We run a home-care service for older people and own the robots we place in their homes. We pay for every repair. We need an indoor care robot on wheels, with a lifting column and a tilting touch display. It patrols a home day and night, looks for falls, and brings video calls to people in bed, seated or standing. It also carries small things.

Homes have narrow doors, sills, ramps, stairs and spilled drinks. Children and frail people will touch the robot, so anyone must be able to stop all its drives with one push. Carers must be able to roll it aside even when it is switched off. Our technicians work on site with hand tools. Our colour is orange. This is a middle-priced product; repairs matter as much as the purchase.

Our docks charge at 24 V through two level contacts, 72 and 103 mm above the floor, the upper one positive, with an infrared beacon. Our plug-in chargers have a 5.5 x 2.1 mm plug.

| Need | Target or limit |
|---|---|
| Volume | 120 a year |
| Height, column down | 1,100 mm at most |
| Turning on the spot | inside a 700 mm circle |
| Mass, empty | 30 kg at most |
| Payload | 2 kg on the base, 2 kg hung on the column's back |
| Speed | 0.7 m/s or more |
| Bevelled sills | 15 mm |
| Ramp | 1:12, parked without power |
| Step down ahead | stops before it from full speed |
| Screen | 10 inch or more; middle 850 mm high or lower at rest |
| Screen movement | 150 mm lift, 20 degrees tilt or more |
| Hand caught by the column | 120 N at most |
| Run time | 5 h at 50 W |
| Spill on the base | a 200 ml glass, robot keeps working |
| Battery change | one technician, on site, 20 minutes |
| Standard | ISO 13482 |

---

## What the home asks of the robot

I size the drives at the limits: 30 kg plus 4 kg of payload, or 334 N.

- **Ramp:** 334 N x 0.083 = 28 N along a 1:12 slope.
- **Starting on it:** 28 N + 34 kg x 1.2 m/s² = 69 N.
- **Lifting:** the column weighs about 45 N and carries 20 N, so 65 N.
- **Touching the screen:** 5 N at its lower edge.
- **Leaning on the display:** 100 N downward.

## Five choices that set the layout

| Question | Chosen | Alternative | Why it loses |
|---|---|---|---|
| Drive wheels | midway, casters at four corners | at the rear, 160 mm back | the front edge would be 252 + 160 = 412 mm from the axle: an 824 mm circle |
| Wheel mounting | each sprung by itself | fixed to the base | front casters on a 15 mm sill raise the axle by about 8 mm, and both tyres lose the floor |
| Lift | trapezoidal screw | toothed belt | 65 N runs the belt down without power, so it needs a brake |
| Column on its nut | only rests on it | bolted to it | a hand below would bear 140 N of drive plus 65 N of weight |
| Large covers | vacuum formed | injection moulded | 120 sets a year don't repay such large moulds |

The battery stands low and behind the axle, against the weight of the column and display in front.

## Keeping the tyres on the floor

Each wheel is a 170 mm hub motor with its own spring-applied brake. It is clamped in a milled carrier that slides on two 10 mm rods, 13 mm down and 12 mm up.

Two springs press each carrier. With 1.6 mm wire, a mean diameter of 16.4 mm and 16 coils, the rate is 81,500 x 1.6⁴ / (8 x 16.4³ x 16) = 0.95 N/mm. Fitted 16 mm short, two give 30 N. The wheel unit's own 3.5 kg adds 35 N, so a tyre carries 65 N. At full droop it still carries 40 N. With a friction of 0.7 that is 28 N of grip, against the brake's 2 N m / 0.085 m = 23.5 N.

Stiffer preload would take weight off the casters, which keep the column upright. At 28 kg they share 275 - 130 = 145 N.

| Axis | Needed | Available |
|---|---|---|
| Wheels, together | 69 N, plus rolling drag | 2 x 3 N m / 0.085 m = 71 N rated, 188 N peak; the tyres' grip allows about 91 N |
| Parking brakes | 28 N | 47 N |
| Lift | 65 N | about 140 N, limited by current |
| Tilt | 1.7 N m | 2 N m rated |

The tilt figure is 5 N x 0.22 m, plus about 0.6 N m for a display of some 1.15 kg at 25 degrees.

## Stopping before the stairs

Two range sensors look down through the front slot. Their whole spot falls about 320 mm ahead of the trailing front casters. Fully loaded, the brakes give 47 N / 34 kg = 1.38 m/s². From 0.8 m/s, with 80 ms of delay, the robot stops in 64 + 231 = 295 mm. Down a 1:12 ramp only (47 - 28) / 34 = 0.56 m/s² is left, so it must enter and descend ramps at 0.4 m/s, which takes 32 + 143 = 175 mm. How it senses a ramp in time is to be worked out.

Backward it is held to 0.2 m/s, with step sensors at the rear. Safety edges at the front and rear of the skirt feel low obstacles that the lidar and sonars miss. They yield only 12 mm, far less than a stop from 0.8 m/s takes, so a deeper edge or a slower approach is to be worked out.

The stop button has two contacts. Each feeds one of two drive relays in series, and the second also drops the brakes and the tilt servo. That button is about 190 mm up at the back, too low for anyone who can't bend, so a second one stands on the column's top, wired in series with it contact by contact. It is pushed down, because about 21 N sideways up there can lift a drive wheel. It lies 110 mm ahead of the axle and 56 mm to the side; the front casters touch the floor at least 143 mm ahead and 68 mm to the side, so a straight push can't tip the robot.

## A column that mustn't crush a hand

A fixed 80 x 22 mm extruded mast stands inside the moving column. It carries a 15 mm ball rail with two carriages. A Tr12x3 screw at 500 rpm lifts 25 mm/s. Its lead angle is 5.2 degrees, under a usual friction angle of about 6 degrees or more, so it should hold without a brake, which is to be tested. Two angular-contact bearings at its foot take the thrust; a small bearing steadies its top. Two 10 mm rods help against twist.

Going down, a hand in the gap bears only weight: 65 N at most. A push on the upper stop button comes on top of that, and more than 120 - 65 = 55 N of it is too much for the hand; how hard people push it is to be tested. A 100 N lean on the display makes 165 N, so the gap left above the deck, 39 mm, must grow to a hand's 100 mm (ISO 13854). The nut sinks away by up to 42 mm, and a switch there blocks the drive. Going up, the current limit leaves 140 - 45 = 95 N.

## Screen and hinge

An 11.6 inch screen hangs from a hinge 878 mm high. A geared servo drives the right drum. The left drum is screwed to a hollow axle that turns in a ball bearing; its 14 mm bore passes the screen's plug. Leaning puts about half of the 100 N on the servo's own shaft, which is to be tested. On the lower edge at full tilt it makes 100 N x 0.10 m = 10 N m, over the servo's 6 N m peak, so a slipping clutch must be added.

## Pieces at 120 a year

| Pieces | Material | Process and what it asks |
|---|---|---|
| Dome, skirt, column shells | ABS | vacuum formed, routed; draft, thinner sides |
| Turret, screw guard, column floor, display housing and bezel, hinge cover, pad, caps, port pocket, camera bezel, wells, hood, dome bosses, contact carrier | PA12 | powder printed; mostly 2 to 4 mm walls, no moulds |
| Base plate, hatch, axle clamps, bearing cap | steel S235 | laser cut; base plate bent |
| Upper plate, spine, battery cover, brackets | aluminium 5052 | laser cut, most bent; 2 to 4 mm |
| Wheel carriers, mast foot, head plate, nut bracket, cheeks, fittings | aluminium 6061 | milled; true seats for bearings, T-slots in the fittings |
| Posts | aluminium 6061 | sawn hexagon, tapped |
| Mast | aluminium 6063 | extruded, with cable hollows and screw ports |
| Guide rods, hinge axle | stainless 303 | turned |
| Lift rods | hardened shafting | cut and tapped |
| Wheel springs | spring steel | coiled |
| Charging strips | brass | milled, nickel plated |
| Deck insert | stainless 420 | laser cut; magnets hold it |
| Lenses, window | acrylic | laser cut |
| Seals, pads, stops | foam, felt, rubber | cut from sheet |
| Pad cover | fabric | stretched and glued |
| Three boards | FR4 | etched and populated |

Bought parts include the hub motors, wheel driver, casters, rail, screw, gear motor, servo, computer, battery, screen and all sensors.

## Cables across moving joints

Power and USB data rise in separate hollows of the mast. They leave through its sides as flat high-flex cables and hang in loops of 20 mm radius, which take up the lift. The power cable also carries the upper stop button's four cores. Wheel leads have slack for the springing. The skirt's eight leads meet in one plug, so it comes off in one go.

## Building and repairing it

The base plate takes casters, wheel units and battery cover. The upper deck is built aside with its mast, screw and motor, and lowered on. Dome, battery, skirt and turret follow, then the column's frame, its shells and the display.

In service, a suction cup lifts the steel deck insert off nine magnets, which uncovers fuses and boards. For the battery, the robot is laid on its side. Four screws free the skirt and four the hatch; a strap draws the battery out.

## Check against the brief

| Target | Verdict |
|---|---|
| 120 a year | not shown: no injection moulds needed, but the makers' capacity is to be asked |
| Height | met: 1,025 mm, with the upper stop button |
| 700 mm circle | met as drawn: about 610 mm at full tilt, 520 mm at 10 degrees; to be checked with the casters farther out |
| Narrow doors | 422 mm wide; the narrowest door is to be asked |
| Mass | 28 kg estimated, up to 30 kg with ballast; to be tested on a scale |
| Payload | lift force met, 65 N against 140 N; stability to be tested |
| Speed | met: 1.5 turns/s x 0.534 m = 0.8 m/s |
| 15 mm sills | to be tested; 20.7 mm clear below, but the last 3 mm at the wheels lift the casters |
| Parked on a ramp | met: 47 N against 28 N |
| Step down ahead | 295 mm on the level, to be tested; missed down a ramp on brakes alone, about 0.6 m |
| Screen size and height | met: 11.6 inch, 755 to 769 mm |
| Lift and tilt | met: 200 mm, 25 degrees |
| Caught hand | 95 N up, 65 N down; missed if someone then pushes the upper stop button or the display down with more than 55 N; to be tested |
| Run time | met: 24 V x 15 Ah x 0.9 / 50 W = 6.5 h when new; losses and ageing may take 23%, to be tested |
| Spill | to be tested; gasket under the insert, foam round the neck |
| Battery change | to be tested |
| Docks and chargers | heights and socket met: strips at 72 and 103 mm, 5.5 x 2.1; docking to be tested, as the rear safety edge stands about 11 mm farther out than the strips; the docks' room for it and exact charging voltage are to be asked |
| One-push stop | one button about 190 mm up at the back, one 1,000 + 25 = 1,025 mm up on the column, 1,225 mm when it is raised; to be tested with the wheels raised, from a bed, and on the floor, where the push must not tip the robot |
| Rolling it aside | to be tested, switched off too, only while a button is held; a dead battery needs a charger first |
| ISO 13482 | not shown: needs a risk assessment, and the misses mended |
| Falls, day and night | to be tested, with camera and radar |
| Orange | met: dome, turret and column shells |
| Cost | not costed; purchase and repairs are to be worked out |

These weak spots stay open, and the tipping must change:

- With the column raised and no payload, a forward push of roughly 12 N at the top starts to lift the rear casters, and about 21 N sideways a drive wheel, by estimate. The robot is no walking aid. It drives only while the lower limit switch finds the column down, and its hard stops need testing. A child pushes harder than that, so the casters must stand farther out, with low ballast from the 2 kg left. The stance, with skirt, charging strips and range sensors moved out alike, is to be worked out and tested; it costs room in doorways and before stairs.
- At full tilt the display stands 14 mm ahead of the front safety edge, so the controller lets the robot travel only at 10 degrees or less.
- Square sills over about 6 mm need a wedge, by estimate; the buyer must say where there are any.
- The brakes have no mechanical release. The robot shuts down with a tenth of its charge left, 24 V x 15 Ah x 0.1 = 36 Wh, which frees both brakes, at 24 V x 0.6 A = 14.4 W, for 2.5 hours. A dead battery needs a charger in the socket first; unless the buyer agrees to that, a mechanical release must be added.
- Turret and dome come right off only after the column. Splitting them, to shorten repairs, is to be worked out.

## Too easily tipped, too fast down a ramp

The model that follows still lacks the steadier stance, a way to sense ramps in time, a safe stop at low obstacles, the wider gap above the deck and the tilt clutch. All hold up its release.

design.py (build123d, millimetres) builds the pieces and their assembly, and ends with product, the parts list, where each made piece names the folder of its shop programs. Its other words: bodies: what moves as one, the first standing still; joins: how the copies of a body hold; joints: a tree, each at 0 in the pose drawn; stops: copies that meet at the end of a range; couples: gears, screws, belts and cables; rolls: how it runs on the floor; springs: their two ends; cables: drawn only; order: each copy with the way it comes from, and how far; show: about six seconds of the product at work; along: threaded on before the wire is fixed; carries: the load of its use; yearly: how many are made in a year; spec: the ratings, loads, sizes and flows of such a product; drives: what moves each axis; tools: tool points with their payload; unit: two parts of one bought reducer or screw. Part 1 of 4:

FILE: design.py
"""Indoor care robot: two hub wheels under a domed base, a lifting column and a tilting display. Forward is +y."""

import functools
import math

from build123d import *


def pair(x, y):
    return [(x, y), (-x, y)]


def four(x, y, about=(0, 0)):
    return [(about[0] + u * x, about[1] + v * y) for v in (-1, 1) for u in (1, -1)]


def ring(radius, count, start=0, about=(0, 0)):
    turns = [math.radians(start + 360 * k / count) for k in range(count)]
    return [(about[0] + radius * math.cos(t), about[1] + radius * math.sin(t)) for t in turns]


CLEAR = {3: 3.4, 4: 4.5, 5: 5.5, 6: 6.6}  # clearance holes
PILOT = {2.2: 1.8, 2.9: 2.3}  # pilot holes for thread-forming screws
SHELL, PRINT_WALL, SEAM, FIT = 3, 2.5, 0.8, 0.3

# Dome
DOME_PROFILE = [(238, 23), (235, 65), (226, 112), (210, 158), (194, 188), (176, 212), (150, 234), (115, 250)]  # radius, height
RIM_Z, BUMPER_Z, BUMPER_X, BUMPER_RAMP = 35, 49, 148, 10
ARCH_Z, ARCH_L, ARCH_H, ARCH_BLEND = 18, 122, 192, 30
SIDE_X, SIDE_LEAN, SIDE_EDGE = 211, 3, 6
ARC_Z, ARC_R, ARC_SPAN, ARC_W, LENS_T = 108, 72, 120, 6, 4
DOCK_Y, DOCK_LEAN, DOCK_TOP, DOCK_FOOT_W, DOCK_TOP_W, DOCK_FLARE, DOCK_SLOPE, DOCK_EDGE = -238, 3, 158, 136, 102, 0.3, 0.12, 5
DOCK_FLAT, DOCK_FLANK = 82, 60  # flat round the strips and the window; its flanks curve back to the dome at this radius
WINDOW_Z, WINDOW_L, WINDOW_H = 136, 73, 27
STRIP_Z, STRIP_L, STRIP_H, STRIP_T, STRIP_EDGE = (72, 103), 66, 11, 7.5, 2
STRIP_PITCH, STRIP_THREAD = 44, 5
JACK_Z, JACK_HOLE, CARRIER_T = 87.5, 8.2, 4
STOP_Z, STOP_SPOT, STOP_HOLE, STOP_TRAVEL = 185, 1.8, 22.3, 4
SONAR_Z, SONAR_TURNS, SONAR_D = 140, (-34, -12, 12, 34), 16
SLOT_Z, SLOT_L, SLOT_H = 100, 196, 20  # the lidar's slot
RANGE_D, RANGE_L, RANGE_SOCKET, BEHIND_X = 12, 14, (16, 12), 29  # range sensors; one looks back through the dock's window
AHEAD_AT, AHEAD_TURN, AHEAD_DIP = pair(70, 162), 15, 19  # two look down through the lidar's slot; their whole spot lies over 320 before the front casters
AHEAD_Z = 120
BEAM_WINDOW, BEAM_WINDOW_AT = (12, 26), 20  # each beam passes the hood's roof in a square-edged window, so far before its sensor

# Turret
TURRET_R, TURRET_X, TURRET_FRONT, TURRET_STEP = 174, 135, 142, 3
TURRET_SIDE_R, TURRET_WIDEST, TURRET_FRONT_R, TURRET_CORNERS = 900, -40, 420, (58, 48)
RING_Z, STEP_Z, DECK_Z, DECK_T = 201, 252, 294, 4
INSERT_MARGIN, INSERT_FRONT, INSERT_FRONT_R, INSERT_T = 8, 33, 330, 1
INSERT_EDGE = 0.3  # the edge that a hand meets is broken
DECK_MAGNETS, DECK_MAGNET, ANTENNAS = pair(42, 22) + pair(110, 34) + pair(113, -45) + pair(94, -116) + [(0, -152)], (10, 3), pair(95, 75)
FOAM_T, FOAM_SQUEEZE = 3, 0.9  # gaskets of soft closed-cell foam
GASKET_INSET, GASKET_W, GASKET_ROOM = 1.7, 3, 0.5  # it runs round under the insert's edge, outside all holes; the magnets' 90 N press it with 40
NECK_SEAL_W, NECK_SEAL_GRIP = 6, 0.7  # under the deck, round the neck and the rods
SERVICE = [((0, -22), (208, 96), 8), ((0, -85), (150, 130), 25)]  # middle, size and corner of the opening under the insert, over the fuses and boards
RELEASE_Z, RELEASE_D, RELEASE_L = 268.5, 16, 24  # the brakes are free while this button in the turret's left side is held
BUTTON_Z = 226
RING_FEET, RING_LUGS, RING_FOOT_H = pair(118, -75) + pair(110, 70), pair(106, -100) + pair(114, 10), 12

# Skirt and casters
SKIRT_Z, SKIRT_TOP, SKIRT_R, SKIRT_X, SKIRT_WALL, SKIRT_DRAFT = 25.7, 46, 232, 205, 2.8, 5
SKIRT_SCREWS, SKIRT_HOLE, WHEEL_OPENING = four(108, 80), 3.8, 154
STEP_SENSORS = pair(146, -152) + four(40, 206)
EDGE_Z, EDGE_SPAN, EDGE_END = (32, 46), 74, 14  # the bumper is a safety edge at each end
EDGE_R = 252  # it switches at 2, and leads the strips and the dome by 8 or more
JUNCTION_Y, JUNCTION = 196, (30, 14, 10)  # the skirt's eight leads meet here, and go on as one to its plug
EDGE_LEAD_Z, EDGE_LEAD_D = sum(EDGE_Z) / 2, 6
CASTERS, CASTER_D, CASTER_W, CASTER_TRAIL, CASTER_H, CASTER_PLATE = four(85, 160), 50, 18, 17, 66, 2.5
CASTER_HOLES = [p for c in CASTERS for p in four(19, 19, c)]
WHEEL_D, WHEEL_W, WHEEL_X, HUB_D = 170, 45, 167.5, 136
AXLE_Z = WHEEL_D / 2

# Chassis
BASE_Z, BASE_T, BASE_X, BASE_R, BASE_REAR, RISER_Y = 35, 3, 141, 222, -212, 111
BASE_TOP, SHELF_Z = BASE_Z + BASE_T, CASTER_H + BASE_T
UPPER_Z, UPPER_T, UPPER_R, UPPER_X, UPPER_FRONT = 190, 4, 180, 139, 148
UPPER_TOP, UPPER_NOTCH = UPPER_Z + UPPER_T, (64, 42)
POSTS, POST_AF, POST_L, END_THREAD = four(112, 128) + pair(52, 136), 10, UPPER_Z - SHELF_Z, 13
DOME_BOSSES, BOSS_W, BOSS_H, BOSS_HOLE = four(125, 172), 56, 30, 5
LEDGE_W, LEDGE_T, LEDGE_REACH = 12, 1.5, (11, 23.5)
GUIDE_X, GUIDE_Y, ROD_D, ROD_PLAY, GUIDE_BODY_D = 122, 42, 10, 0.02, 13
GUIDE_AF, GUIDE_HEAD, SPIGOT_D, SPIGOT_L, SPIGOT_PLAY = 17, 16, 7, 2.5, 0.04
GUIDES, GUIDE_L = four(GUIDE_X, GUIDE_Y), UPPER_Z - BASE_TOP
DROOP, BUMP, DROOP_RING, BUMP_RING = 13, 12, 3, 3  # the tyres keep the floor over a bevelled sill of 19
BLOCK_W, BLOCK_L, BLOCK_LOW, BLOCK_HIGH, BLOCK_R, BUSH_D, BUSH_L = 28, 112, -31, 7, 8, 12, 15
GUIDE_SHOULDER = AXLE_Z + BLOCK_HIGH + BUMP + BUMP_RING - BASE_TOP
AXLE_D, AXLE_FLAT, AXLE_END, CLAMP_T, CLAMP_HOLES = 16, 7.2, 104, 8, four(6, 13)
SPRING_WIRE, SPRING_D, SPRING_COILS, SPRING_FREE = 1.6, 18, 16, 98  # 30 N a wheel; they still press at full droop, and right the robot when it leans
SPRING_L = UPPER_Z - GUIDE_HEAD - AXLE_Z - BLOCK_HIGH
WELL_R, WELL_Z, WELL_X, WELL_SCREWS, WELL_FOOT = 94, 95, (139, 194), four(130, 78), 5
BATTERY, BATTERY_Y, PAD_T, PAD_SQUEEZE = (150, 80, 120), -57, 3, 0.9  # it stands behind the axle, against the column's weight
BATTERY_Z, HATCH, HATCH_HOLES = BASE_Z + PAD_T - PAD_SQUEEZE, (176, 92), four(82, 38)
BATTERY_TOP, STRAP, STRAP_Y = BATTERY_Z + BATTERY[2], (110, 14, 1), 30
THIN_T, THICK_T, CLINCH_HOLE = 2, 3, 5.4
COVER_X, COVER_L, COVER_FOOT, COVER_TAB = 80, 56, 98, (60, 24)
BATTERY_LOOP_Z = 120  # its lead hangs in a loop behind it, and follows it out through the hatch
COVER_H = BATTERY_TOP + PAD_T - PAD_SQUEEZE + THICK_T - BASE_TOP
COVER_END = BATTERY[1] / 2 + 1 + THICK_T
COVER_HOLES, DRIVER_AT, DRIVER_HOLES = four(91, 20), (0, -162), four(68, 36)
LIDAR_Y, HOOD_SCREWS = 178, pair(25, 139)
SKIRT_SOCKET_Y, SKIRT_SOCKET, SOCKET_REACH, SKIRT_PLUG_L = 130, (22, 8), (-7, 11), 8  # in the front shelf, mouth down
LIDAR_HOLES = four(21.5, 21.5, (0, LIDAR_Y))
VENT_Y, VENT_COUNT, VENT_PITCH = 80, 9, 10
SPACER_H, BOARD_T = 8, 1.6
POWER_AT, POWER_SIZE, POWER_HOLES = (0, -108), (140, 80), four(64, 34)
CONTROL_AT, CONTROL_SIZE, CONTROL_HOLES = (53, -20), (100, 86), four(45, 38)
COMPUTER_AT, COMPUTER_HOLES = (-53, -20), four(43, 36)
FAN_AT, FAN_HOLES, FAN_T = (0, -100), four(25, 25), 15
CABLE_HOLES, CABLE_HOLE_D = pair(88, -88) + pair(72, 50), 24
POWER_PLUGS = {"battery": (-52, 30), "drive": (52, 30), "release": (-45, -33), "strips": (-30, -33), "jack": (-15, -33), "button": (0, -33), "stop": (16, -33), "computer": (-64, 8),
               "left brake": (-64, -18), "right brake": (64, -18), "column": (64, -5), "controller": (64, 11), "harness": (44, 9)}
CONTROL_PLUGS = {"supply": (-30, -37), "harness": (-10, -37), "driver": (8, -37), "dome": (24, -37), "lift": (-27, 37), "limits": (-7, 37), "ahead left": (7, 37), "column": (21, 37),
                 "ahead right": (34, 37), "skirt": (44, -10), "fan": (44, 14), "host": (-44, 0)}
HEAD_PLUGS = {"trunk": (0, -54), "servo": (-9, -43), "hub": (10, -43), "stop": (15, -20), "lights": (0, 56), "speaker": (-11, 45), "audio": (-2.5, 45), "radar": (8, 45)}
PLUG_H = 10
CLAMP_THREAD, TAPPING_CLEAR = 14, 3.2

# Neck and rods
MAST_W, MAST_T, MAST_Y, MAST_R = 80, 22, 56, 4
MAST_FACE = MAST_Y + MAST_T / 2
LIFT_RODS = pair(71, 113)

# Lift
LIFT, SCREW_Y, SCREW_D, SCREW_LEAD = 200, 104, 12, 3
FOOT_H, FOOT_X, FOOT_Y, FOOT_NOSE, SOCKET_DEPTH = 36, 49, (29, 108), 22, 24
SOCKET_PLAY, SOCKET_LEAD_IN, SET_SCREW_Z, SET_SCREW_L = (1, 0.6), 1, 28, 16  # room for the extrusion's scatter; two set screws press it to the socket's front wall
FOOT_TOP = UPPER_TOP + FOOT_H
FOOT_SCREWS, FOOT_DOWELS, MAST_WAYS, MAST_WAY_D = four(40, 30, (0, 68)), pair(40, 78), pair(27, MAST_Y), 16
MAST_Z, MAST_TOP, MAST_WALL, MAST_PORTS = FOOT_TOP - SOCKET_DEPTH, 876, 3, pair(12.5, MAST_Y)
EXIT_Z, EXIT_L, EXIT_W, LOOP_Z, LOOP_Y, LOOP_R = 752, 30, 12, 600, 58, 20
THRUST, COLLAR_H, LOCK_NUT_H = (8, 22, 7), 6, 6  # bore, outside, width of bearing 708; its journal lies under the thread's root of 8.5
THRUST_DEPTH = 2 * THRUST[2] - 0.1  # the pair stands proud, so that the cap presses on it
THRUST_TOP = FOOT_TOP - THRUST_DEPTH + 2 * THRUST[2]
STEADY, STEADY_RISE = (8, 16, 5), 1.5  # bearing 688, and the step of the screw that it is pressed against; its outer ring slides in the head plate's H7 bore as the mast warms
SEAT_GRIP = 0.01  # interference of an outer ring that no cap holds
THRUST_SHOULDER, STEADY_SHOULDER, MAST_HEAD, FOOT_THREAD, CAP_THREAD, DOWEL_D, DOWEL_DEPTH, MOTOR_PILOT = 18.5, 10, (11, 6.5), 14, 9, 5, 9, 12.3
DOWEL_HOLE = DOWEL_D + 0.1  # the dowels are tight in the foot; the plate's reamed holes have room for the scatter of their distance
CAP_T, CAP_R, CAP_HOLES = 3, 22, ring(17.5, 4, 45)
MOTOR_Z, MOTOR_HOLES, SADDLE_X, SADDLE_END, SADDLE_W = 156, ring(15.5, 4, 45), 28, 48, 40
LIFT_ROD_L, ROD_FLATS, ROD_FLATS_Z = 380, 8, (20, 32)
RAIL_Z, RAIL_L, RAIL_H, CARRIAGE_H, CARRIAGE_L, CARRIAGE_Z = 560, 300, 10, 16, 42, (581, 639)
RAIL_HOLES = [(0, RAIL_Z + 10 + 40 * k) for k in range(8)]
CARRIAGE_HOLES = [p for z in CARRIAGE_Z for p in four(12.5, 10, (0, z))]
BUFFER, BUFFER_SLEEVE = (32, 14, 10), 8
BUFFERS = [(0, RAIL_Z - BUFFER[1] / 2), (0, RAIL_Z + RAIL_L + BUFFER[1] / 2)]
GUARD_Z, GUARD_R, GUARD_X, GUARD_FLANGE, GUARD_HOLES = (284, 545), 20, 31, 3, pair(26, 312) + pair(26, 530)
HEAD_T, HEAD_X, HEAD_NOSE = 8, 20, 12
NUT_Z, NUT_D, NUT_HOLES, NUT_BLOCK_H, NUT_BLOCK_X, NUT_BLOCK_T = 602, 22, pair(16, 0), 18, 51, 14
NUT_FLANGE, NUT_BORE, NUT_NOSE = (42, 26, 6), NUT_D + 0.4, 18
# The column only rests on the nut, which two shoulder screws keep from turning. Whatever lies under the column bears its weight, 45 N, its payload and any push on the upper stop button, but not the drive, and the nut sinks away from a switch.
NUT_PIN_D, NUT_PIN_L, NUT_PIN_HOLE, FLOAT_SWITCH_X = 6, 60, 6.3, 7
FLOAT = NUT_PIN_L - NUT_BLOCK_H
NUT_BLOCK_SCREWS = pair(45, NUT_Z + NUT_BLOCK_H / 2)
MAGNET_AT, LIMIT_Y = (-43, 592), 54
LIMIT_Z = (MAGNET_AT[1], MAGNET_AT[1] + LIFT)
MAST_SOCKET_Z, MAST_SOCKET_D, MAST_SOCKET_L, MAST_PLUG_L = LIMIT_Z[0] - 30, 12, 7, 8  # the limit switches plug in here; the socket is so low that the turret passes over it

# Column
COLUMN = [(330, 94), (400, 95), (465, 94), (550, 88), (635, 83), (700, 83), (785, 88), (868, 94), (930, 95), (1000, 95)]  # height, half width
REAR_Y, SEAM_Y, FRONT_Y, CORNER_R, COLUMN_DRAFT = 30, 100, 139, 26, 3
SIDE_WALL = 2.7  # the sheet thins down the sides
FLOOR_Z, FLOOR_TOP, CAP_Z, HEIGHT = 333, 338, 991, 1000
FITTINGS, FITTING_L, FITTING_W, FITTING_T, FITTING_PITCH, FITTING_SLOT = pair(55, 404) + pair(55, 836), 63, 13, 5, 50, (32, 6.5, 4)
FITTING_EDGE, FITTING_HEAD, FITTING_DOTS, FITTING_DOT_D = 1, (6, 3), [(0, -10), (0, 10)], 2.5
FITTING_UNDERCUT = (34.5, 9, 2.5)  # a T-slot: hooks catch behind its lip
LOW_SCREW_Z, PORT_Z, PORT_L, PORT_H, PORT_DEPTH, PORT_WALL, PORT_SCREWS = 378, 937, 133, 33, 32, 2, pair(53, 0)
USB_A, USB_C = (-8, 15, 7.5), (11, 10.5, 4)  # place, width, height
LENS_Z, LENS_DEPTH = (352, 640), 6
PAD_Z, PAD_W, PAD_H, PAD_R, PAD_Y, PAD_EDGE, CLOTH_T = 578, 180, 126, 30, (150, 203), 14, 1
PLINTH_W, PLINTH_H = 146, 136

# Inside and front of the column
SPINE_Y, SPINE_X, SPINE_FLANGE, SPINE_TOP = MAST_FACE + CARRIAGE_H, 71, 19, 975
SPINE_FACE = SPINE_Y + THICK_T
SPINE_SLOT, SPINE_WINDOW = (50, 556), (32, 668, 898)
BRACKET_SPAN, BRACKET_L, BRACKET_BACK, BRACKET_TOE = SPINE_Y - REAR_Y - SHELL, 62, 14, 6.5
FRONT_BRACKETS = pair(44, 556)
FLOOR_SCREWS, FLOOR_BUSH_H, WIPER_T = pair(35, 348) + pair(35, 360), 20, 3
TRUNK_HOLES, TRUNK_HOLE_D = pair(39, 822), 14
HEAD_BOARD_AT, HEAD_BOARD_SIZE, HEAD_BOARD_HOLES = (41, 734), (42, 124), four(16, 57)
HUB_AT, HUB_BODY, HUB_HOLES, HUB_PITCH = (-41, 738), (38, 98, 14), [(0, -54), (0, 54)], 13
HOOK_X, HOOK_W, HOOK_Z, BARB = 50, 12, 960, 1.2  # barbs have a return ramp of 45 degrees: a pull of 40 N takes the cap or the pad off
CAMERA, CAMERA_Y, CAMERA_LEGS, CAMERA_HOLES = (90, 25, 25), 113, pair(40, 0), pair(22.5, 0)
USB_HOLES, MIC_Y, MIC_HOLES = pair(27, 0), 85, ring(28, 3, 90)
CAP_STOP = [(56, 110)]  # the upper stop button is pushed down, inside the casters' stance
PAD_MOUTH, PAD_COLLAR, PAD_WAY, PAD_RIB, PAD_KEY = (116, 100), 10, (30, -22), (30, 3), 10
SPEAKER_Z, SPEAKER_HOLES, RADAR_Z, RADAR_HOLES, RADAR_POST = 20, four(21, 21), -26, pair(15, 0), 20
SPEAKER_BOX, SPEAKER_HOLE, SPEAKER_FLANGE, SPEAKER_WAY = (74, 54, 46), 45, 2, (26, 10, 8)  # a closed box behind the cone; its lead's hole (place, height, size) is stopped with sealant
DUCT_D, GRILLE_PITCH, GRILLE_HOLE = 44, 6.5, 4.5  # a duct seals the cone's front to the grille

# Display and its hinge
HINGE_Y, HINGE_Z, DRUM_R, DRUM_X, TILT, TILT_MOST = 164, 878, 24, 78, 10, 25
PANEL_W, PANEL_H, PANEL_TOP, PANEL_R, PANEL_RIM, PANEL_BACK = 296, 196, -25, 8, (-3, 7), -12
PANEL_MID = PANEL_TOP - PANEL_H / 2
PANEL_SCREWS = four(138, 87, (0, PANEL_MID))
PANEL_HOLE = 2.8  # ISO 273 coarse, for the scatter of two long prints
RECESS_X, RECESS_Z, RECESS_DEPTH, PIN_HOLE = 140, (-194, -119), 0.6, (1, -138)  # at the right edge
SCREEN, ACTIVE, BEZEL_T, VESA = (268, 168, 5), (258, 146), 3, four(37.5, 37.5, (0, PANEL_MID))  # VESA 75
SCREEN_FACE, SCREEN_BOX = PANEL_RIM[1] - 1.5, (110, 96)  # the box on the screen's back
PANEL_RIB, PANEL_RIB_Y, PANEL_RIB_PLAY = 4, SCREEN_FACE - SCREEN[2] - 0.5, 1  # ribs lead the hinge's torque to a frame round that box
NECK_RIBS = (-74, -42, 34, 42, 50, 58, 74)  # closest at the right neck, which the servo drives
NECK_BEAM_Y = 2  # a beam ties the necks together, above the screen and under the bezel's lip
EAR_X, EAR_WALL, HORN_D, HORN_HOLES, AXLE_HOLES = 38.5, 7, 26, ring(9, 4, 45), ring(14, 3, 90)
CHEEK_X, CHEEK_T, CHEEK_R, CHEEK_TOP, CHEEK_BELLY = 29, 6, 21.5, 38, -46
CHEEK_SCREWS, COVER_SCREW, SERVO_HOLES = (10, 28), 31, four(9, 11, (-29, 0))
IDLER, IDLER_SHOULDER, CHEEK_THREAD = (17, 26, 5), 23.5, 10  # bearing 6803
DRUM_CATCH, DRUM_FINGER, PRY_NOTCH = 10, 8, (8, 1.5)
AXLE_BORE, AXLE_NECK, AXLE_FLANGE = 14, 19.5, (36, 3)  # a USB-C plug passes the bore
LEAD_X, LEAD_WAY, LEAD_SOCKET_Z = -60, (16, (-6, 3)), -22  # the screen's socket in the left drum
LEAD_SLOT = 5  # through the left ear and drum, toward the column: the screen's lead slips in as the display goes on

UP, DOWN, FRONT, BACK, RIGHT, LEFT = (0, 0, 1), (0, 0, -1), (0, 1, 0), (0, -1, 0), (1, 0, 0), (-1, 0, 0)
STANDING, HANGING = (Align.CENTER, Align.CENTER, Align.MIN), (Align.CENTER, Align.CENTER, Align.MAX)
CUT = Mode.SUBTRACT


# Places on a face, with z pointing out of it: a screw's head sits there, and its hole starts there.
def above(z, points):
    return [Pos(x, y, z) for x, y in points]


def below(z, points):
    return [Location((x, y, z), (180, 0, 0)) for x, y in points]


def before(y, points):
    return [Location((x, y, z), (-90, 0, 0)) for x, z in points]


def behind(y, points):
    return [Location((x, y, z), (90, 0, 0)) for x, z in points]


def right_of(x, points):
    return [Location((x, y, z), (0, 90, 0)) for y, z in points]


def left_of(x, points):
    return [Location((x, y, z), (0, -90, 0)) for y, z in points]


def moved(points, *centres):
    return [(c[0] + x, c[1] + y) for c in centres for x, y in points]


def level(z):
    return Plane.XY.offset(z)


def upright(y):
    """The plane of x and z at this y; a negative extrusion runs forward."""
    return Plane.XZ.offset(-y)


def holes(places, d, depth):
    with Locations(*places):
        Cylinder(d / 2, depth, align=HANGING, mode=CUT)


def countersinks(places, d):
    """For ISO 10642 heads."""
    with Locations(*places):
        Cone(d / 2, 1.12 * d, 0.62 * d, align=HANGING, mode=CUT)


def lead_ins(places, d, size=0.4):
    with Locations(*places):
        Cone(d / 2, d / 2 + size, size, align=HANGING, mode=CUT)


def bosses(places, d, height):
    with Locations(*places):
        Cylinder(d / 2, height, align=STANDING)


def block(x, y, z, mode=Mode.ADD):
    """A box between two values on each axis; one number is a width about zero."""
    spans = [sorted(v) if isinstance(v, tuple) else (-v / 2, v / 2) for v in (x, y, z)]
    with Locations(tuple((a + b) / 2 for a, b in spans)):
        Box(*(b - a for a, b in spans), mode=mode)


def turned(*profile):
    """The half section (radius, z) of a round piece, to revolve about z."""
    with BuildSketch(Plane.XZ) as section:
        Polygon(*profile, align=None)
    return section.sketch


def folded(plane, t, *path):
    """The section of bent sheet along its middle line, with an inside radius of one thickness."""
    with BuildSketch(plane) as section:
        with BuildLine():
            FilletPolyline(*path, radius=1.5 * t)
        trace(line_width=t)
    return section.sketch


def leaning(origin, turn, lean):
    """A plane that looks outward, turned from +y about z and leaning back."""
    t, a = math.radians(turn), math.radians(lean)
    return Plane(origin, x_dir=(-math.cos(t), math.sin(t), 0), z_dir=(math.sin(t) * math.cos(a), math.cos(t) * math.cos(a), math.sin(a)))


def on_dome(turn, z):
    """The plane that touches the dome at this bearing and height."""
    curve = Edge.make_spline([Vector(r, h) for r, h in DOME_PROFILE])
    u = min((k / 400 for k in range(401)), key=lambda k: abs((curve @ k).Y - z))
    point, way, t = curve @ u, curve % u, math.radians(turn)
    return leaning((point.X * math.sin(t), point.X * math.cos(t), point.Y), turn, math.degrees(math.atan2(-way.X, way.Y)))


# On these three planes, the dock's and the two sides', the sketch's y is the height above the floor.
DOCK = leaning((0, DOCK_Y - BUMPER_Z * math.tan(math.radians(DOCK_LEAN)), 0), 180, DOCK_LEAN)
SIDES = [leaning((s * (SIDE_X + RIM_Z * math.tan(math.radians(SIDE_LEAN))), 0, 0), s * 90, SIDE_LEAN) for s in (1, -1)]
STOP = on_dome(180, STOP_Z).offset(-STOP_SPOT)
SONARS = [on_dome(turn, SONAR_Z) for turn in SONAR_TURNS]
AHEAD = [leaning((x, y, AHEAD_Z), math.copysign(AHEAD_TURN, x), -AHEAD_DIP) for x, y in AHEAD_AT]
FITTING_HOLES = [(0, -FITTING_PITCH / 2), (0, FITTING_PITCH / 2)]


# ---------------------------------------------------------------- The skin


@functools.cache
def dome_body(inset):
    """The dome as a solid, this far under its outer face."""
    curve = Edge.make_spline([Vector(r, z) for r, z in DOME_PROFILE])
    profile = [curve @ (k / 8) + (curve % (k / 8)).rotate(Axis.Z, 90) * inset for k in range(9)]
    foot = DOME_PROFILE[0][1] + 2
    with BuildPart() as dock:
        for depth in (inset, 60):
            grow = DOCK_FLARE * depth - inset * math.hypot(1, DOCK_FLARE)
            top = DOCK_TOP + DOCK_SLOPE * depth - inset
            with BuildSketch(DOCK.offset(-depth)) as face:
                Polygon((-DOCK_FOOT_W / 2 - grow, foot), (DOCK_FOOT_W / 2 + grow, foot), (DOCK_TOP_W / 2 + grow, top), (-DOCK_TOP_W / 2 - grow, top), align=None)
                fillet(face.vertices().group_by(Axis.Y)[-1], 10 - inset)
        loft()
        with BuildSketch(Plane(DOCK.origin, x_dir=RIGHT, z_dir=DOCK.y_dir)):
            with Locations((0, inset)):
                RectangleRounded(DOCK_FLAT + 2 * (DOCK_FLANK - inset), 3 * DOCK_FLANK, DOCK_FLANK - inset, align=(Align.CENTER, Align.MIN))
        extrude(amount=2 * DOCK_TOP, mode=Mode.INTERSECT)
        front = [e for f in dock.faces() if f.normal_at().Y < -0.8 for e in f.edges()]
        fillet([e for e in front if front.count(e) == 1 and e.center().Z > RIM_Z], DOCK_EDGE - inset)
    with BuildPart() as body:
        with BuildSketch(Plane.XZ):
            with BuildLine():
                Spline(*profile)
                Polyline(profile[-1], (0, profile[-1].Y), (0, profile[0].Y), profile[0])
            make_face()
        revolve(axis=Axis.Z)
        with BuildSketch(Plane.YZ):
            with Locations((0, ARCH_Z)):
                Ellipse(ARCH_L - inset, ARCH_H - inset)
            with Locations((0, foot - 6)):
                Rectangle(400, 400, align=(Align.CENTER, Align.MIN), mode=Mode.INTERSECT)
        extrude(amount=280, both=True)
        split(bisect_by=level(foot), keep=Keep.TOP)
        fillet([e for e in body.edges().filter_by(GeomType.BSPLINE) if e.center().Z > RIM_Z and abs(e.center().X) > 150 and e.bounding_box().size.Y > 10], ARCH_BLEND + inset)
        for side in SIDES:
            split(bisect_by=side.offset(-inset), keep=Keep.BOTTOM)
        fillet([e for f in body.faces().filter_by(GeomType.PLANE) if abs(f.normal_at().X) > 0.9 for e in f.edges() if e.center().Z > RIM_Z], SIDE_EDGE - inset)
        with Locations(STOP.offset(-inset)):
            Box(90, 90, 10, align=STANDING, mode=CUT)
        add(dock.part)
        split(bisect_by=level(RIM_Z - inset), keep=Keep.TOP)
    return body.part


@functools.cache
def turret_plan(inset=0):
    with BuildSketch() as plan:
        Circle(TURRET_R - inset)
        with Locations((TURRET_X - TURRET_SIDE_R, TURRET_WIDEST)):
            Circle(TURRET_SIDE_R - inset, mode=Mode.INTERSECT)
        with Locations((TURRET_SIDE_R - TURRET_X, TURRET_WIDEST)):
            Circle(TURRET_SIDE_R - inset, mode=Mode.INTERSECT)
        with Locations((0, TURRET_FRONT - TURRET_FRONT_R)):
            Circle(TURRET_FRONT_R - inset, mode=Mode.INTERSECT)
        fillet([v for v in plan.vertices() if v.Y < -80], TURRET_CORNERS[0] - inset)
        fillet([v for v in plan.vertices() if v.Y > 80], TURRET_CORNERS[1] - inset)
    return plan.sketch


def insert_plan(gap=0):
    with BuildSketch() as plan:
        add(turret_plan(INSERT_MARGIN + gap))
        with Locations((0, INSERT_FRONT + INSERT_FRONT_R)):
            Circle(INSERT_FRONT_R + gap, mode=CUT)
        fillet([v for v in plan.vertices() if v.Y > INSERT_FRONT], 12 - gap)
    return plan.sketch


def neck_plan(gap):
    """The mast with the screw guard before it."""
    with BuildSketch() as plan:
        with Locations((0, MAST_Y)):
            RectangleRounded(MAST_W + 2 * gap, MAST_T + 2 * gap, MAST_R + gap)
        with Locations((0, MAST_FACE)):
            RectangleRounded(2 * (GUARD_X + gap), 2 * (GUARD_FLANGE + gap), abs(gap))
            Rectangle(2 * (GUARD_R + gap), SCREW_Y - MAST_FACE, align=(Align.CENTER, Align.MIN))
        with Locations((0, SCREW_Y)):
            Circle(GUARD_R + gap)
    return plan.sketch


def column_plan(half, inset=0, side_inset=None):
    """The column's section: widest at the seam, with draft toward both faces."""
    half, slope = half - (side_inset or inset), math.tan(math.radians(COLUMN_DRAFT))
    rear, front = REAR_Y + inset, FRONT_Y - inset
    side = [(half - slope * (SEAM_Y - rear), rear), (half, SEAM_Y), (half - slope * (front - SEAM_Y), front)]
    with BuildSketch() as plan:
        Polygon(*side, *[(-x, y) for x, y in side[::-1]], align=None)
        fillet([v for v in plan.vertices() if abs(v.Y - SEAM_Y) > 1], CORNER_R - inset)
    return plan.sketch


@functools.cache
def column_body(inset, side_inset=None):
    with BuildPart() as body:
        loft([level(z) * column_plan(half, inset, side_inset) for z, half in COLUMN])
    return body.part


def arc_plan(width, span=ARC_SPAN):
    with BuildSketch() as plan:
        SlotArc(Edge.make_circle(ARC_R, start_angle=90 - span / 2, end_angle=90 + span / 2), width)
    return plan.sketch


# ---------------------------------------------------------------- Covers of the base


def dock_openings():
    with BuildSketch() as plan:
        with Locations((0, WINDOW_Z)):
            SlotOverall(WINDOW_L + 0.8, WINDOW_H + 0.8)
        with Locations(*[(0, z) for z in STRIP_Z]):
            SlotOverall(STRIP_L + 0.8, STRIP_H + 0.8)
    return plan.sketch


def arch_slot(side):
    return side * Pos(0, ARC_Z) * arc_plan(ARC_W + 0.8)


def bumper_notch():
    with BuildSketch() as notch:
        Polygon((-BUMPER_X - 2 * BUMPER_RAMP, 2 * RIM_Z - BUMPER_Z), (BUMPER_X + 2 * BUMPER_RAMP, 2 * RIM_Z - BUMPER_Z), (BUMPER_X, BUMPER_Z), (-BUMPER_X, BUMPER_Z), align=None)
        fillet(notch.vertices().group_by(Axis.Y)[-1], 8)
    return notch.sketch


def make_dome():
    with BuildPart() as dome:
        add(dome_body(0))
        add(dome_body(SHELL), mode=CUT)
        extrude(level(UPPER_Z) * turret_plan(-TURRET_STEP - SEAM), amount=80, mode=CUT)
        extrude(Plane.XZ * bumper_notch(), amount=260, both=True, mode=CUT)
        extrude(upright(DOCK_Y) * dock_openings(), amount=9, dir=FRONT, mode=CUT)
        for side, other in zip(SIDES, SIDES[::-1]):  # routed while the dome lies on its other side
            extrude(arch_slot(side), amount=6, dir=other.z_dir, both=True, mode=CUT)
        holes([DOCK.location * Pos(0, JACK_Z, 1)], JACK_HOLE, SHELL + 2)
        holes([STOP.offset(1)], STOP_HOLE, SHELL + 2)
        holes([s.offset(1) for s in SONARS], SONAR_D, SHELL + 3)
        with BuildSketch(upright(LIDAR_Y)):
            with Locations((0, SLOT_Z)):
                SlotOverall(SLOT_L, SLOT_H)
        extrude(amount=-70, mode=CUT)
    return dome.part


def make_dome_boss():
    """Bonded into the upturned dome on the bench, its ledge on the routed rim at the corner of the bumper's notch. Its foot then sets the dome's height on the shelf. Its x points outward."""
    reach, rim = math.hypot(*DOME_BOSSES[0]), BUMPER_Z - SHELF_Z
    curve = Edge.make_spline([Vector(r, z) for r, z in DOME_PROFILE])
    wall = [curve @ (k / 20) + (curve % (k / 20)).rotate(Axis.Z, 90) * (SHELL + 0.1) - Vector(reach, SHELF_Z) for k in range(1, 8)]
    with BuildPart() as room:
        with BuildSketch(Plane.XZ):
            with BuildLine():
                Spline(*wall)
                Polyline(wall[-1], (-10, wall[-1].Y), (-10, wall[0].Y), wall[0])
            make_face()
        revolve(axis=Axis((-reach, 0, 0), UP))
    with BuildPart() as boss:
        with BuildSketch():
            side = [(-6, 6), (0, 6), (8, BOSS_W / 2), (24, BOSS_W / 2)]
            Polygon(*[(x, -y) for x, y in side], *side[::-1], align=None)
        extrude(amount=BOSS_H)
        block(LEDGE_REACH, LEDGE_W, (rim, 0))
        add(room.part, mode=Mode.INTERSECT)
        block(LEDGE_REACH, LEDGE_W, (rim - LEDGE_T, rim))
        fillet(boss.edges().filter_by(Axis.Z).group_by(Axis.X)[0], 4)
        holes(below(0, [(0, 0)]), 5, 9)
    return boss.part


def make_dock_window():
    with BuildPart() as window:
        with BuildSketch():
            SlotOverall(WINDOW_L, WINDOW_H)
        extrude(amount=SHELL)
    return window.part


def range_seats(mouths, beyond):
    """A bore with a shoulder for a range sensor, and the way of its beam."""
    holes(mouths, RANGE_D + 0.2, RANGE_SOCKET[1])
    holes(mouths, RANGE_D - 2, RANGE_SOCKET[1] + beyond)
    lead_ins(mouths, RANGE_D + 0.2)


def make_contact_carrier():
    """Bonded behind the dock's face; it carries the strips, the window, the receiver and a range sensor."""
    low, high = STRIP_Z[0] - 9, WINDOW_Z + WINDOW_H / 2 + 1.5
    with BuildPart() as carrier:
        with BuildSketch():
            with Locations((0, (low + high) / 2)):
                RectangleRounded(WINDOW_L + 7, high - low, 8)
            with Locations((0, WINDOW_Z)):
                SlotOverall(28, 10, mode=CUT)
            with Locations((0, JACK_Z)):
                Circle(8.5, mode=CUT)
            with Locations(*moved(pair(STRIP_PITCH / 2, 0), *[(0, z) for z in STRIP_Z])):
                Circle(CLEAR[3] / 2, mode=CUT)
        extrude(amount=-CARRIER_T)
        seat = below(-CARRIER_T, [(BEHIND_X, WINDOW_Z)])
        bosses(seat, *RANGE_SOCKET)
        range_seats([seat[0] * Pos(0, 0, RANGE_SOCKET[1])], CARRIER_T)
    return carrier.part


def make_charging_strip():
    with BuildPart() as strip:
        with BuildSketch():
            SlotOverall(STRIP_L, STRIP_H)
        extrude(amount=STRIP_T)
        fillet(strip.edges().group_by(Axis.Z)[-1], STRIP_EDGE)
        holes(below(0, pair(STRIP_PITCH / 2, 0)), 3, STRIP_THREAD)
    return strip.part


def make_arch_lens():
    with BuildPart() as lens:
        extrude(arc_plan(ARC_W), amount=SHELL)
    return lens.part


@functools.cache
def skirt_body(inset):
    """The skirt as a solid, with the four dimples that bear on the base plate."""
    low, high = SKIRT_Z + inset, SKIRT_TOP + inset
    with BuildPart() as body:
        for z in (low, high):
            less = inset + (SKIRT_TOP - z) * math.tan(math.radians(SKIRT_DRAFT))
            with BuildSketch(level(z)) as plan:
                Circle(SKIRT_R - less)
                Rectangle(2 * (SKIRT_X - less), 3 * SKIRT_R, mode=Mode.INTERSECT)
                fillet([v for v in plan.vertices() if abs(v.Y) > 50], 30 - less)
        loft(ruled=True)
        fillet(body.edges().group_by(Axis.Z)[0], 6 - inset)
        rise, grow = BASE_Z - SKIRT_WALL - SKIRT_Z, inset * math.tan(math.radians(22.5))
        with Locations(*above(low, SKIRT_SCREWS)):
            Cone(7 + rise + grow, 7 + grow, rise, align=STANDING, mode=CUT)
        fillet([w.edge() for w in body.faces().sort_by(Axis.Z)[0].inner_wires()], 6 - inset)
        fillet([e for e in body.edges().filter_by(GeomType.CIRCLE) if abs(e.center().Z - low - rise) < 0.01 and e.radius < 10], 2 + inset)
    return body.part


def skirt_openings():
    with BuildSketch() as plan:
        with Locations(*pair(WHEEL_X, 0)):
            RectangleRounded(WHEEL_W + 8, WHEEL_OPENING, 8)
        with Locations(*CASTERS):
            Circle(CASTER_TRAIL + CASTER_D / 2 + 3)
        with Locations(*STEP_SENSORS):
            Circle(8.1)
    return plan.sketch


EDGE_LEADS = before(SKIRT_R, [(0, EDGE_LEAD_Z)]) + behind(-SKIRT_R, [(0, EDGE_LEAD_Z)])


def make_skirt():
    with BuildPart() as skirt:
        add(skirt_body(0))
        add(skirt_body(SKIRT_WALL), mode=CUT)
        extrude(level(SKIRT_Z) * skirt_openings(), amount=10, mode=CUT)
        holes(above(BASE_Z, SKIRT_SCREWS), SKIRT_HOLE, SKIRT_WALL)
        holes(EDGE_LEADS, EDGE_LEAD_D, SKIRT_WALL + 3)
    return skirt.part


def make_turret_ring():
    with BuildPart() as ledges:
        for points, width, span in ((RING_FEET, 14, (UPPER_TOP, UPPER_TOP + RING_FOOT_H)), (RING_LUGS, 10, (STEP_Z - 14, STEP_Z))):
            for x, y in points:
                block((x, math.copysign(150, x)), (y - width / 2, y + width / 2), span)
            bosses(above(span[0], points), width, span[1] - span[0])
        extrude(level(UPPER_TOP) * turret_plan(-1), amount=STEP_Z - UPPER_TOP - 3, mode=Mode.INTERSECT)
    with BuildPart() as tier:
        extrude(level(RING_Z) * turret_plan(-TURRET_STEP), amount=STEP_Z - 4 - RING_Z)
        loft([level(STEP_Z - 4) * turret_plan(-TURRET_STEP), level(STEP_Z) * turret_plan()], ruled=True)
        extrude(level(STEP_Z) * turret_plan(PRINT_WALL + FIT), amount=4)
        extrude(level(RING_Z) * turret_plan(), amount=STEP_Z - 4 - RING_Z, mode=CUT)
        extrude(level(RING_Z) * turret_plan(5), amount=70, mode=CUT)
        add(ledges.part)
        bosses(above(STEP_Z - 3, RING_LUGS), 10, 3)
        holes(above(UPPER_TOP + RING_FOOT_H, RING_FEET), CLEAR[4], RING_FOOT_H)
        holes(above(STEP_Z, RING_LUGS), PILOT[2.9], 12)
        seat = behind(-TURRET_R - TURRET_STEP + 0.3, [(0, BUTTON_Z)])
        bosses([seat[0] * Pos(0, 0, -4)], 20, 3)
        holes([seat[0] * Pos(0, 0, 1)], 15.4, 1)
        holes(seat, 12.3, 5)
    return tier.part


def service_plan(grow=0):
    with BuildSketch() as plan:
        for at, (length, width), corner in SERVICE:
            with Locations(at):
                RectangleRounded(length + 2 * grow, width + 2 * grow, corner + grow)
    return plan.sketch


def gasket_plan(grow=0):
    with BuildSketch() as plan:
        add(insert_plan(GASKET_INSET - grow))
        add(insert_plan(GASKET_INSET + GASKET_W + grow), mode=CUT)
    return plan.sketch


RECESS_FLOOR = DECK_Z - INSERT_T
GASKET_Z, MAGNET_Z = RECESS_FLOOR + FOAM_SQUEEZE - FOAM_T, RECESS_FLOOR - DECK_MAGNET[1]
RELEASE, RELEASE_WALL = left_of(FIT - TURRET_X, [(TURRET_WIDEST, RELEASE_Z)])[0], 3

def make_turret_top():
    with BuildPart() as top:
        extrude(level(STEP_Z) * turret_plan(), amount=DECK_Z - STEP_Z)
        fillet(top.edges().group_by(Axis.Z)[-1], 4)
        extrude(level(STEP_Z) * turret_plan(PRINT_WALL), amount=DECK_Z - DECK_T - STEP_Z, mode=CUT)
        extrude(level(DECK_Z - 2) * service_plan(PRINT_WALL), amount=-12)  # a rim stiffens the deck round its opening
        extrude(level(GASKET_Z) * gasket_plan(GASKET_ROOM + 1.5), amount=-PRINT_WALL)
        extrude(level(DECK_Z) * service_plan(), amount=-14, mode=CUT)
        bosses(below(RECESS_FLOOR, DECK_MAGNETS), DECK_MAGNET[0] + 2 * PRINT_WALL, DECK_MAGNET[1] + 2)
        bosses(above(STEP_Z, RING_LUGS), 11, DECK_Z - STEP_Z - 2)
        extrude(level(DECK_Z) * insert_plan(), amount=-INSERT_T, mode=CUT)
        extrude(level(GASKET_Z) * gasket_plan(GASKET_ROOM), amount=FOAM_T, mode=CUT)
        holes(above(RECESS_FLOOR, DECK_MAGNETS), DECK_MAGNET[0] + 0.3, DECK_MAGNET[1])
        holes(above(DECK_Z, RING_LUGS), 7, DECK_Z - STEP_Z - 3)
        holes(above(DECK_Z, RING_LUGS), TAPPING_CLEAR, DECK_Z - STEP_Z)
        extrude(level(DECK_Z) * neck_plan(1), amount=-DECK_T, mode=CUT)
        holes(above(DECK_Z, LIFT_RODS), ROD_D + 1.5, DECK_T)
        bosses([RELEASE * Pos(0, 0, -RELEASE_WALL)], RELEASE_D + 8, RELEASE_WALL - 1)
        holes([RELEASE * Pos(0, 0, 1)], RELEASE_D + 3.4, 1)
        holes([RELEASE], RELEASE_D + FIT, RELEASE_WALL)
    return top.part


def make_deck_gasket():
    with BuildPart() as gasket:
        extrude(gasket_plan(), amount=FOAM_T)
    return gasket.part


def make_neck_seal():
    rod = LIFT_RODS[0]
    with BuildPart() as seal:
        with BuildSketch():
            add(neck_plan(NECK_SEAL_W))
            with Locations((0, rod[1])):
                SlotCenterToCenter(2 * rod[0], ROD_D + 2 * NECK_SEAL_W)
            add(neck_plan(-NECK_SEAL_GRIP), mode=CUT)
            with Locations(*LIFT_RODS):
                Circle(ROD_D / 2 - NECK_SEAL_GRIP, mode=CUT)
        extrude(amount=FOAM_T)
    return seal.part


def make_deck_insert():
    with BuildPart() as insert:
        extrude(insert_plan(0.4), amount=INSERT_T)
        chamfer(insert.edges().group_by(Axis.Z)[-1], INSERT_EDGE)
    return insert.part


# ---------------------------------------------------------------- Chassis

BASE_PATH = [(BASE_REAR, CASTER_H - BASE_Z + BASE_T / 2), (BASE_T / 2 - RISER_Y, CASTER_H - BASE_Z + BASE_T / 2), (BASE_T / 2 - RISER_Y, BASE_T / 2),
             (RISER_Y - BASE_T / 2, BASE_T / 2), (RISER_Y - BASE_T / 2, CASTER_H - BASE_Z + BASE_T / 2), (BASE_R, CASTER_H - BASE_Z + BASE_T / 2)]
BASE_PLAIN = [(CLEAR[5], POSTS), (BOSS_HOLE, DOME_BOSSES), (CLEAR[3], LIDAR_HOLES)]
BASE_TAPPED = WELL_SCREWS + moved(COVER_HOLES + HATCH_HOLES, (0, BATTERY_Y)) + SKIRT_SCREWS + HOOD_SCREWS + moved(DRIVER_HOLES, DRIVER_AT)
BOARD_SEATS = moved(POWER_HOLES, POWER_AT) + moved(CONTROL_HOLES, CONTROL_AT) + moved(COMPUTER_HOLES, COMPUTER_AT)
UPPER_TAPPED = [(4, RING_FEET + moved(FAN_HOLES, FAN_AT)), (3, BOARD_SEATS)]


def base_plan():
    """The base plate from above, with all that the laser cuts."""
    with BuildSketch() as plan:
        Circle(BASE_R)
        with Locations((0, BASE_REAR)):
            Rectangle(2 * BASE_X, 3 * BASE_R, align=(Align.CENTER, Align.MIN), mode=Mode.INTERSECT)
        fillet([v for v in plan.vertices() if abs(v.X) > BASE_X - 1], 8)
        with Locations((0, BATTERY_Y)):
            RectangleRounded(BATTERY[0] + 2, BATTERY[1] + 2, 6, mode=CUT)
        with Locations((0, VENT_Y)), GridLocations(VENT_PITCH, 0, VENT_COUNT, 1):
            SlotOverall(26, 5, rotation=90, mode=CUT)
        with Locations((0, SKIRT_SOCKET_Y)):
            RectangleRounded(SKIRT_SOCKET[0] + FIT, SKIRT_SOCKET[1] + FIT, 0.4, mode=CUT)
        for d, points in BASE_PLAIN:
            with Locations(*points):
                Circle(d / 2, mode=CUT)
    return plan.sketch


def make_base_plate():
    with BuildPart() as plate:
        extrude(folded(Plane.YZ, BASE_T, *BASE_PATH), amount=BASE_X + 1, both=True)
        extrude(base_plan(), amount=50, both=True, mode=Mode.INTERSECT)
        holes(above(40, BASE_TAPPED), 3, 40)
        holes(above(40, CASTER_HOLES), CLINCH_HOLE, 40)
        holes(above(BASE_T, GUIDES), SPIGOT_D, BASE_T)
    return plate.part


def make_battery_hatch():
    """With the skirt and this off, the battery comes out downward."""
    with BuildPart() as hatch:
        with BuildSketch():
            RectangleRounded(*HATCH, 6)
            with Locations(*HATCH_HOLES):
                Circle(CLEAR[3] / 2, mode=CUT)
        extrude(amount=BASE_T)
    return hatch.part


def upper_plan():
    with BuildSketch() as plan:
        Circle(UPPER_R)
        with Locations((0, UPPER_FRONT)):
            Rectangle(2 * UPPER_X, 3 * UPPER_R, align=(Align.CENTER, Align.MAX), mode=Mode.INTERSECT)
        with Locations((0, -UPPER_R)):  # the stop switch passes here, and the dome's leads rise to their plugs
            Rectangle(UPPER_NOTCH[0], 2 * UPPER_NOTCH[1], mode=CUT)
        fillet(plan.vertices(), 6)
        for d, points in ((CLEAR[5], GUIDES + POSTS), (CLEAR[6], LIFT_RODS + FOOT_SCREWS), (26, [(0, SCREW_Y)]), (MAST_WAY_D, MAST_WAYS), (CABLE_HOLE_D, CABLE_HOLES), (56, [FAN_AT])):
            with Locations(*points):
                Circle(d / 2, mode=CUT)
    return plan.sketch


def make_upper_plate():
    with BuildPart() as plate:
        extrude(upper_plan(), amount=UPPER_T)
        for d, points in UPPER_TAPPED + [(DOWEL_HOLE, FOOT_DOWELS)]:
            holes(above(UPPER_T, points), d, UPPER_T)
    return plate.part


def make_spacer_post():
    with BuildPart() as post:
        with BuildSketch():
            RegularPolygon(POST_AF / 2, 6, major_radius=False)
        extrude(amount=POST_L)
        holes(above(POST_L, [(0, 0)]) + below(0, [(0, 0)]), 5, END_THREAD)
    return post.part


def make_guide_rod():
    """Its spigot stands in a reamed hole; the hexagon holds the spring down and takes a spanner."""
    spigot, r, body = (SPIGOT_D - SPIGOT_PLAY) / 2, (ROD_D - ROD_PLAY) / 2, GUIDE_BODY_D / 2
    with BuildPart() as rod:
        revolve(turned((0, -SPIGOT_L), (spigot - 0.3, -SPIGOT_L), (spigot, 0.3 - SPIGOT_L), (spigot, 0), (r - 0.3, 0), (r, 0.3), (r, GUIDE_SHOULDER), (body, GUIDE_SHOULDER), (body, GUIDE_L), (0, GUIDE_L)), Axis.Z)
        with BuildSketch(level(GUIDE_L)):
            RegularPolygon(GUIDE_AF / 2, 6, major_radius=False)
        extrude(amount=-GUIDE_HEAD)
        holes(above(GUIDE_L, [(0, 0)]) + below(-SPIGOT_L, [(0, 0)]), 5, END_THREAD)
    return rod.part


def make_wheel_carrier():
    """Its origin lies on the axle."""
    bores = [(0, -GUIDE_Y), (0, GUIDE_Y)]
    with BuildPart() as carrier:
        with BuildSketch(level(BLOCK_LOW)):
            RectangleRounded(BLOCK_W, BLOCK_L, BLOCK_R)
        extrude(amount=BLOCK_HIGH - BLOCK_LOW)
        with BuildSketch(Plane.YZ):
            with Locations((0, AXLE_D / 2)):
                SlotOverall(2 * AXLE_D, AXLE_D, rotation=90)
        extrude(amount=BLOCK_W, both=True, mode=CUT)
        holes(above(BLOCK_HIGH, bores), BUSH_D, BLOCK_HIGH - BLOCK_LOW)
        lead_ins(above(BLOCK_HIGH, bores) + below(BLOCK_LOW, bores), BUSH_D)
        holes(above(BLOCK_HIGH, CLAMP_HOLES), 5, CLAMP_THREAD)
    return carrier.part


def make_axle_clamp():
    with BuildPart() as clamp:
        with BuildSketch():
            RectangleRounded(BLOCK_W + 2, 44, 4)
            with Locations(*CLAMP_HOLES):
                Circle(2.9, mode=CUT)
        extrude(amount=CLAMP_T)
    return clamp.part


@functools.cache
def sleeve(bore, outside, length):
    with BuildPart() as part:
        with BuildSketch():
            Circle(outside / 2)
            Circle(bore / 2, mode=CUT)
        extrude(amount=length)
    return part.part


def make_wheel_spring():
    return sleeve(SPRING_D - 2 * SPRING_WIRE, SPRING_D, SPRING_L)


def make_droop_ring():
    return sleeve(ROD_D - 0.2, 22, DROOP_RING)


def make_bump_ring():
    return sleeve(ROD_D - 0.2, 13.6, BUMP_RING)


def make_wheel_well():
    with BuildPart() as well:
        for less, start, mode in ((0, WELL_X[0], Mode.ADD), (2, WELL_X[0] + 2, CUT)):
            with BuildSketch(Plane.YZ.offset(start)):
                with Locations((0, WELL_Z - WELL_R)):
                    SlotCenterToCenter(2 * WELL_R, 2 * (WELL_R - less), rotation=90)
            extrude(amount=WELL_X[1] - start, mode=mode)
        with BuildSketch(Plane.YZ.offset(WELL_X[0])):  # the axle rises and falls in this slot
            with Locations((0, (AXLE_Z + BUMP) / 2)):
                SlotCenterToCenter(AXLE_Z + BUMP, AXLE_D + 4, rotation=90)
        extrude(amount=2, mode=CUT)
        split(bisect_by=level(BASE_TOP), keep=Keep.TOP)
        feet = [p for p in WELL_SCREWS if p[0] > 0]
        for x, y in feet:
            block((x - 7, WELL_X[0] + 1), (y - 10, y + 10), (BASE_TOP, BASE_TOP + WELL_FOOT))
        holes(above(BASE_TOP + WELL_FOOT, feet), CLEAR[3], WELL_FOOT)
    return well.part


COVER_PATH = [(-COVER_FOOT, THICK_T / 2), (THICK_T / 2 - COVER_X, THICK_T / 2), (THICK_T / 2 - COVER_X, COVER_H - THICK_T / 2),
              (COVER_X - THICK_T / 2, COVER_H - THICK_T / 2), (COVER_X - THICK_T / 2, THICK_T / 2), (COVER_FOOT, THICK_T / 2)]
TAB_PATH = [(THICK_T / 2 - COVER_END, COVER_H - COVER_TAB[1]), (THICK_T / 2 - COVER_END, COVER_H - THICK_T / 2),
            (COVER_END - THICK_T / 2, COVER_H - THICK_T / 2), (COVER_END - THICK_T / 2, COVER_H - COVER_TAB[1])]


def make_battery_cover():
    with BuildPart() as cover:
        extrude(folded(Plane.XZ, THICK_T, *COVER_PATH), amount=COVER_L / 2, both=True)
        extrude(folded(Plane.YZ, THICK_T, *TAB_PATH), amount=COVER_TAB[0] / 2, both=True)
        holes(above(THICK_T, COVER_HOLES), CLEAR[3], THICK_T)
    return cover.part


def flat_pad(length, width, t, radius=5):
    with BuildPart() as pad:
        with BuildSketch():
            RectangleRounded(length, width, radius)
        extrude(amount=t)
    return pad.part


def make_battery_pad():
    return flat_pad(120, 40, PAD_T)


def make_air_filter():
    return flat_pad(VENT_COUNT * VENT_PITCH + 10, 36, PAD_T)


def make_lidar_hood():
    back, high, half = LIDAR_Y - 32, SLOT_Z + SLOT_H / 2 + 7 - SHELF_Z, SLOT_L / 2 + 2
    mouths = [Pos(0, 0, -SHELF_Z) * p.location * below(-RANGE_SOCKET[1], [(0, 0)])[0] for p in AHEAD]
    with BuildPart() as hood:
        block(2 * half, (back, BASE_R), (0, high))
        block(2 * half - 4, (back + 2, BASE_R), (0, high - 2), CUT)
        with BuildSketch(level(high)):
            with Locations(*[Location((x, y, 0), (0, 0, -math.copysign(AHEAD_TURN, x))) * Pos(0, BEAM_WINDOW_AT) for x, y in AHEAD_AT]):
                RectangleRounded(*BEAM_WINDOW, 1)
        extrude(amount=-2, mode=CUT)
        bosses([p * Pos(0, 0, -RANGE_SOCKET[1] - 10) for p in mouths], RANGE_SOCKET[0], RANGE_SOCKET[1] + 10)  # they pass the roof, so that each seat has a full wall
        range_seats(mouths, 42)
        Cylinder(BASE_R - 2, 2 * high, align=STANDING, mode=Mode.INTERSECT)
        for x, y in HOOD_SCREWS:
            block((x - 7, x + 7), (y - 6, back + 1), (0, 3))
        holes(above(3, HOOD_SCREWS), CLEAR[3], 3)
        block(12, (back, back + 2), (0, 14), CUT)
    return hood.part


def bare_board(size, points):
    with BuildPart() as board:
        with BuildSketch():
            RectangleRounded(*size, 3)
            with Locations(*points):
                Circle(1.6, mode=CUT)
        extrude(amount=BOARD_T)
    return board.part


def make_power_board():
    return bare_board(POWER_SIZE, POWER_HOLES)


def make_controller_board():
    return bare_board(CONTROL_SIZE, CONTROL_HOLES)


def make_head_board():
    return bare_board(HEAD_BOARD_SIZE, HEAD_BOARD_HOLES)


# ---------------------------------------------------------------- Mast and lift


def mast_plan():
    """Two hollows for cables, two screw ports, and a thick wall under the rail."""
    port, inner = MAST_PORTS[0][0], MAST_T - 2 * MAST_WALL
    with BuildSketch() as hollows:
        RectangleRounded(MAST_W - 2 * MAST_WALL, inner, MAST_R - MAST_WALL)
        with Locations(*pair(port, 0)):
            Rectangle(MAST_WALL, MAST_T, mode=CUT)
            Circle(5, mode=CUT)
        with Locations((0, inner / 2)):
            Rectangle(2 * port, 2 * MAST_WALL, mode=CUT)
    with BuildSketch() as plan:
        RectangleRounded(MAST_W, MAST_T, MAST_R)
        add(hollows.sketch, mode=CUT)
        with Locations(*pair(port, 0)):
            Circle(2.5, mode=CUT)
    return plan.sketch


def on_mast(points):
    return [(x, z - MAST_Z) for x, z in points]


MAST_L = MAST_TOP - MAST_Z
MAST_HOLES = [(above(MAST_L, pair(MAST_PORTS[0][0], 0)) + below(0, pair(MAST_PORTS[0][0], 0)), 6, 18), (before(MAST_T / 2, on_mast(RAIL_HOLES + GUARD_HOLES)), 3, 7.5),
              (before(MAST_T / 2, on_mast(BUFFERS)), 4, 8), (left_of(-MAST_W / 2, on_mast([(LIMIT_Y - MAST_Y, z) for z in LIMIT_Z])), 3, 5)]  # places, thread, depth
MAST_LEAD_HOLE = (left_of(-MAST_W / 2, on_mast([(0, MAST_SOCKET_Z)]))[0], MAST_SOCKET_D)


def make_mast():
    with BuildPart() as mast:
        extrude(mast_plan(), amount=MAST_L)
        for places, size, depth in MAST_HOLES:
            holes(places, size, depth)
        holes(MAST_LEAD_HOLE[:1], MAST_LEAD_HOLE[1], MAST_WALL + 1)
        for side in (1, -1):
            with BuildSketch(Plane.YZ.offset(side * MAST_W / 2)):
                with Locations((0, EXIT_Z - MAST_Z)):
                    SlotOverall(EXIT_L, EXIT_W, rotation=90)
            extrude(amount=4, both=True, mode=CUT)
    return mast.part


def foot_plan():
    with BuildSketch() as plan:
        with Locations((0, sum(FOOT_Y) / 2)):
            RectangleRounded(2 * FOOT_X, FOOT_Y[1] - FOOT_Y[0], 8)
        with Locations((0, SCREW_Y)):
            Circle(FOOT_NOSE)
        fillet([v for v in plan.vertices() if abs(v.Y - FOOT_Y[1]) < 0.01 and abs(v.X) < FOOT_NOSE], 9)
    return plan.sketch


def socket_plan():
    with BuildSketch() as plan:
        with Locations((0, MAST_FACE)):
            RectangleRounded(MAST_W + SOCKET_PLAY[0], MAST_T + SOCKET_PLAY[1], MAST_R + 0.1, align=(Align.CENTER, Align.MAX))
    return plan.sketch


SET_SCREWS = behind(FOOT_Y[0], pair(MAST_PORTS[0][0], SET_SCREW_Z))
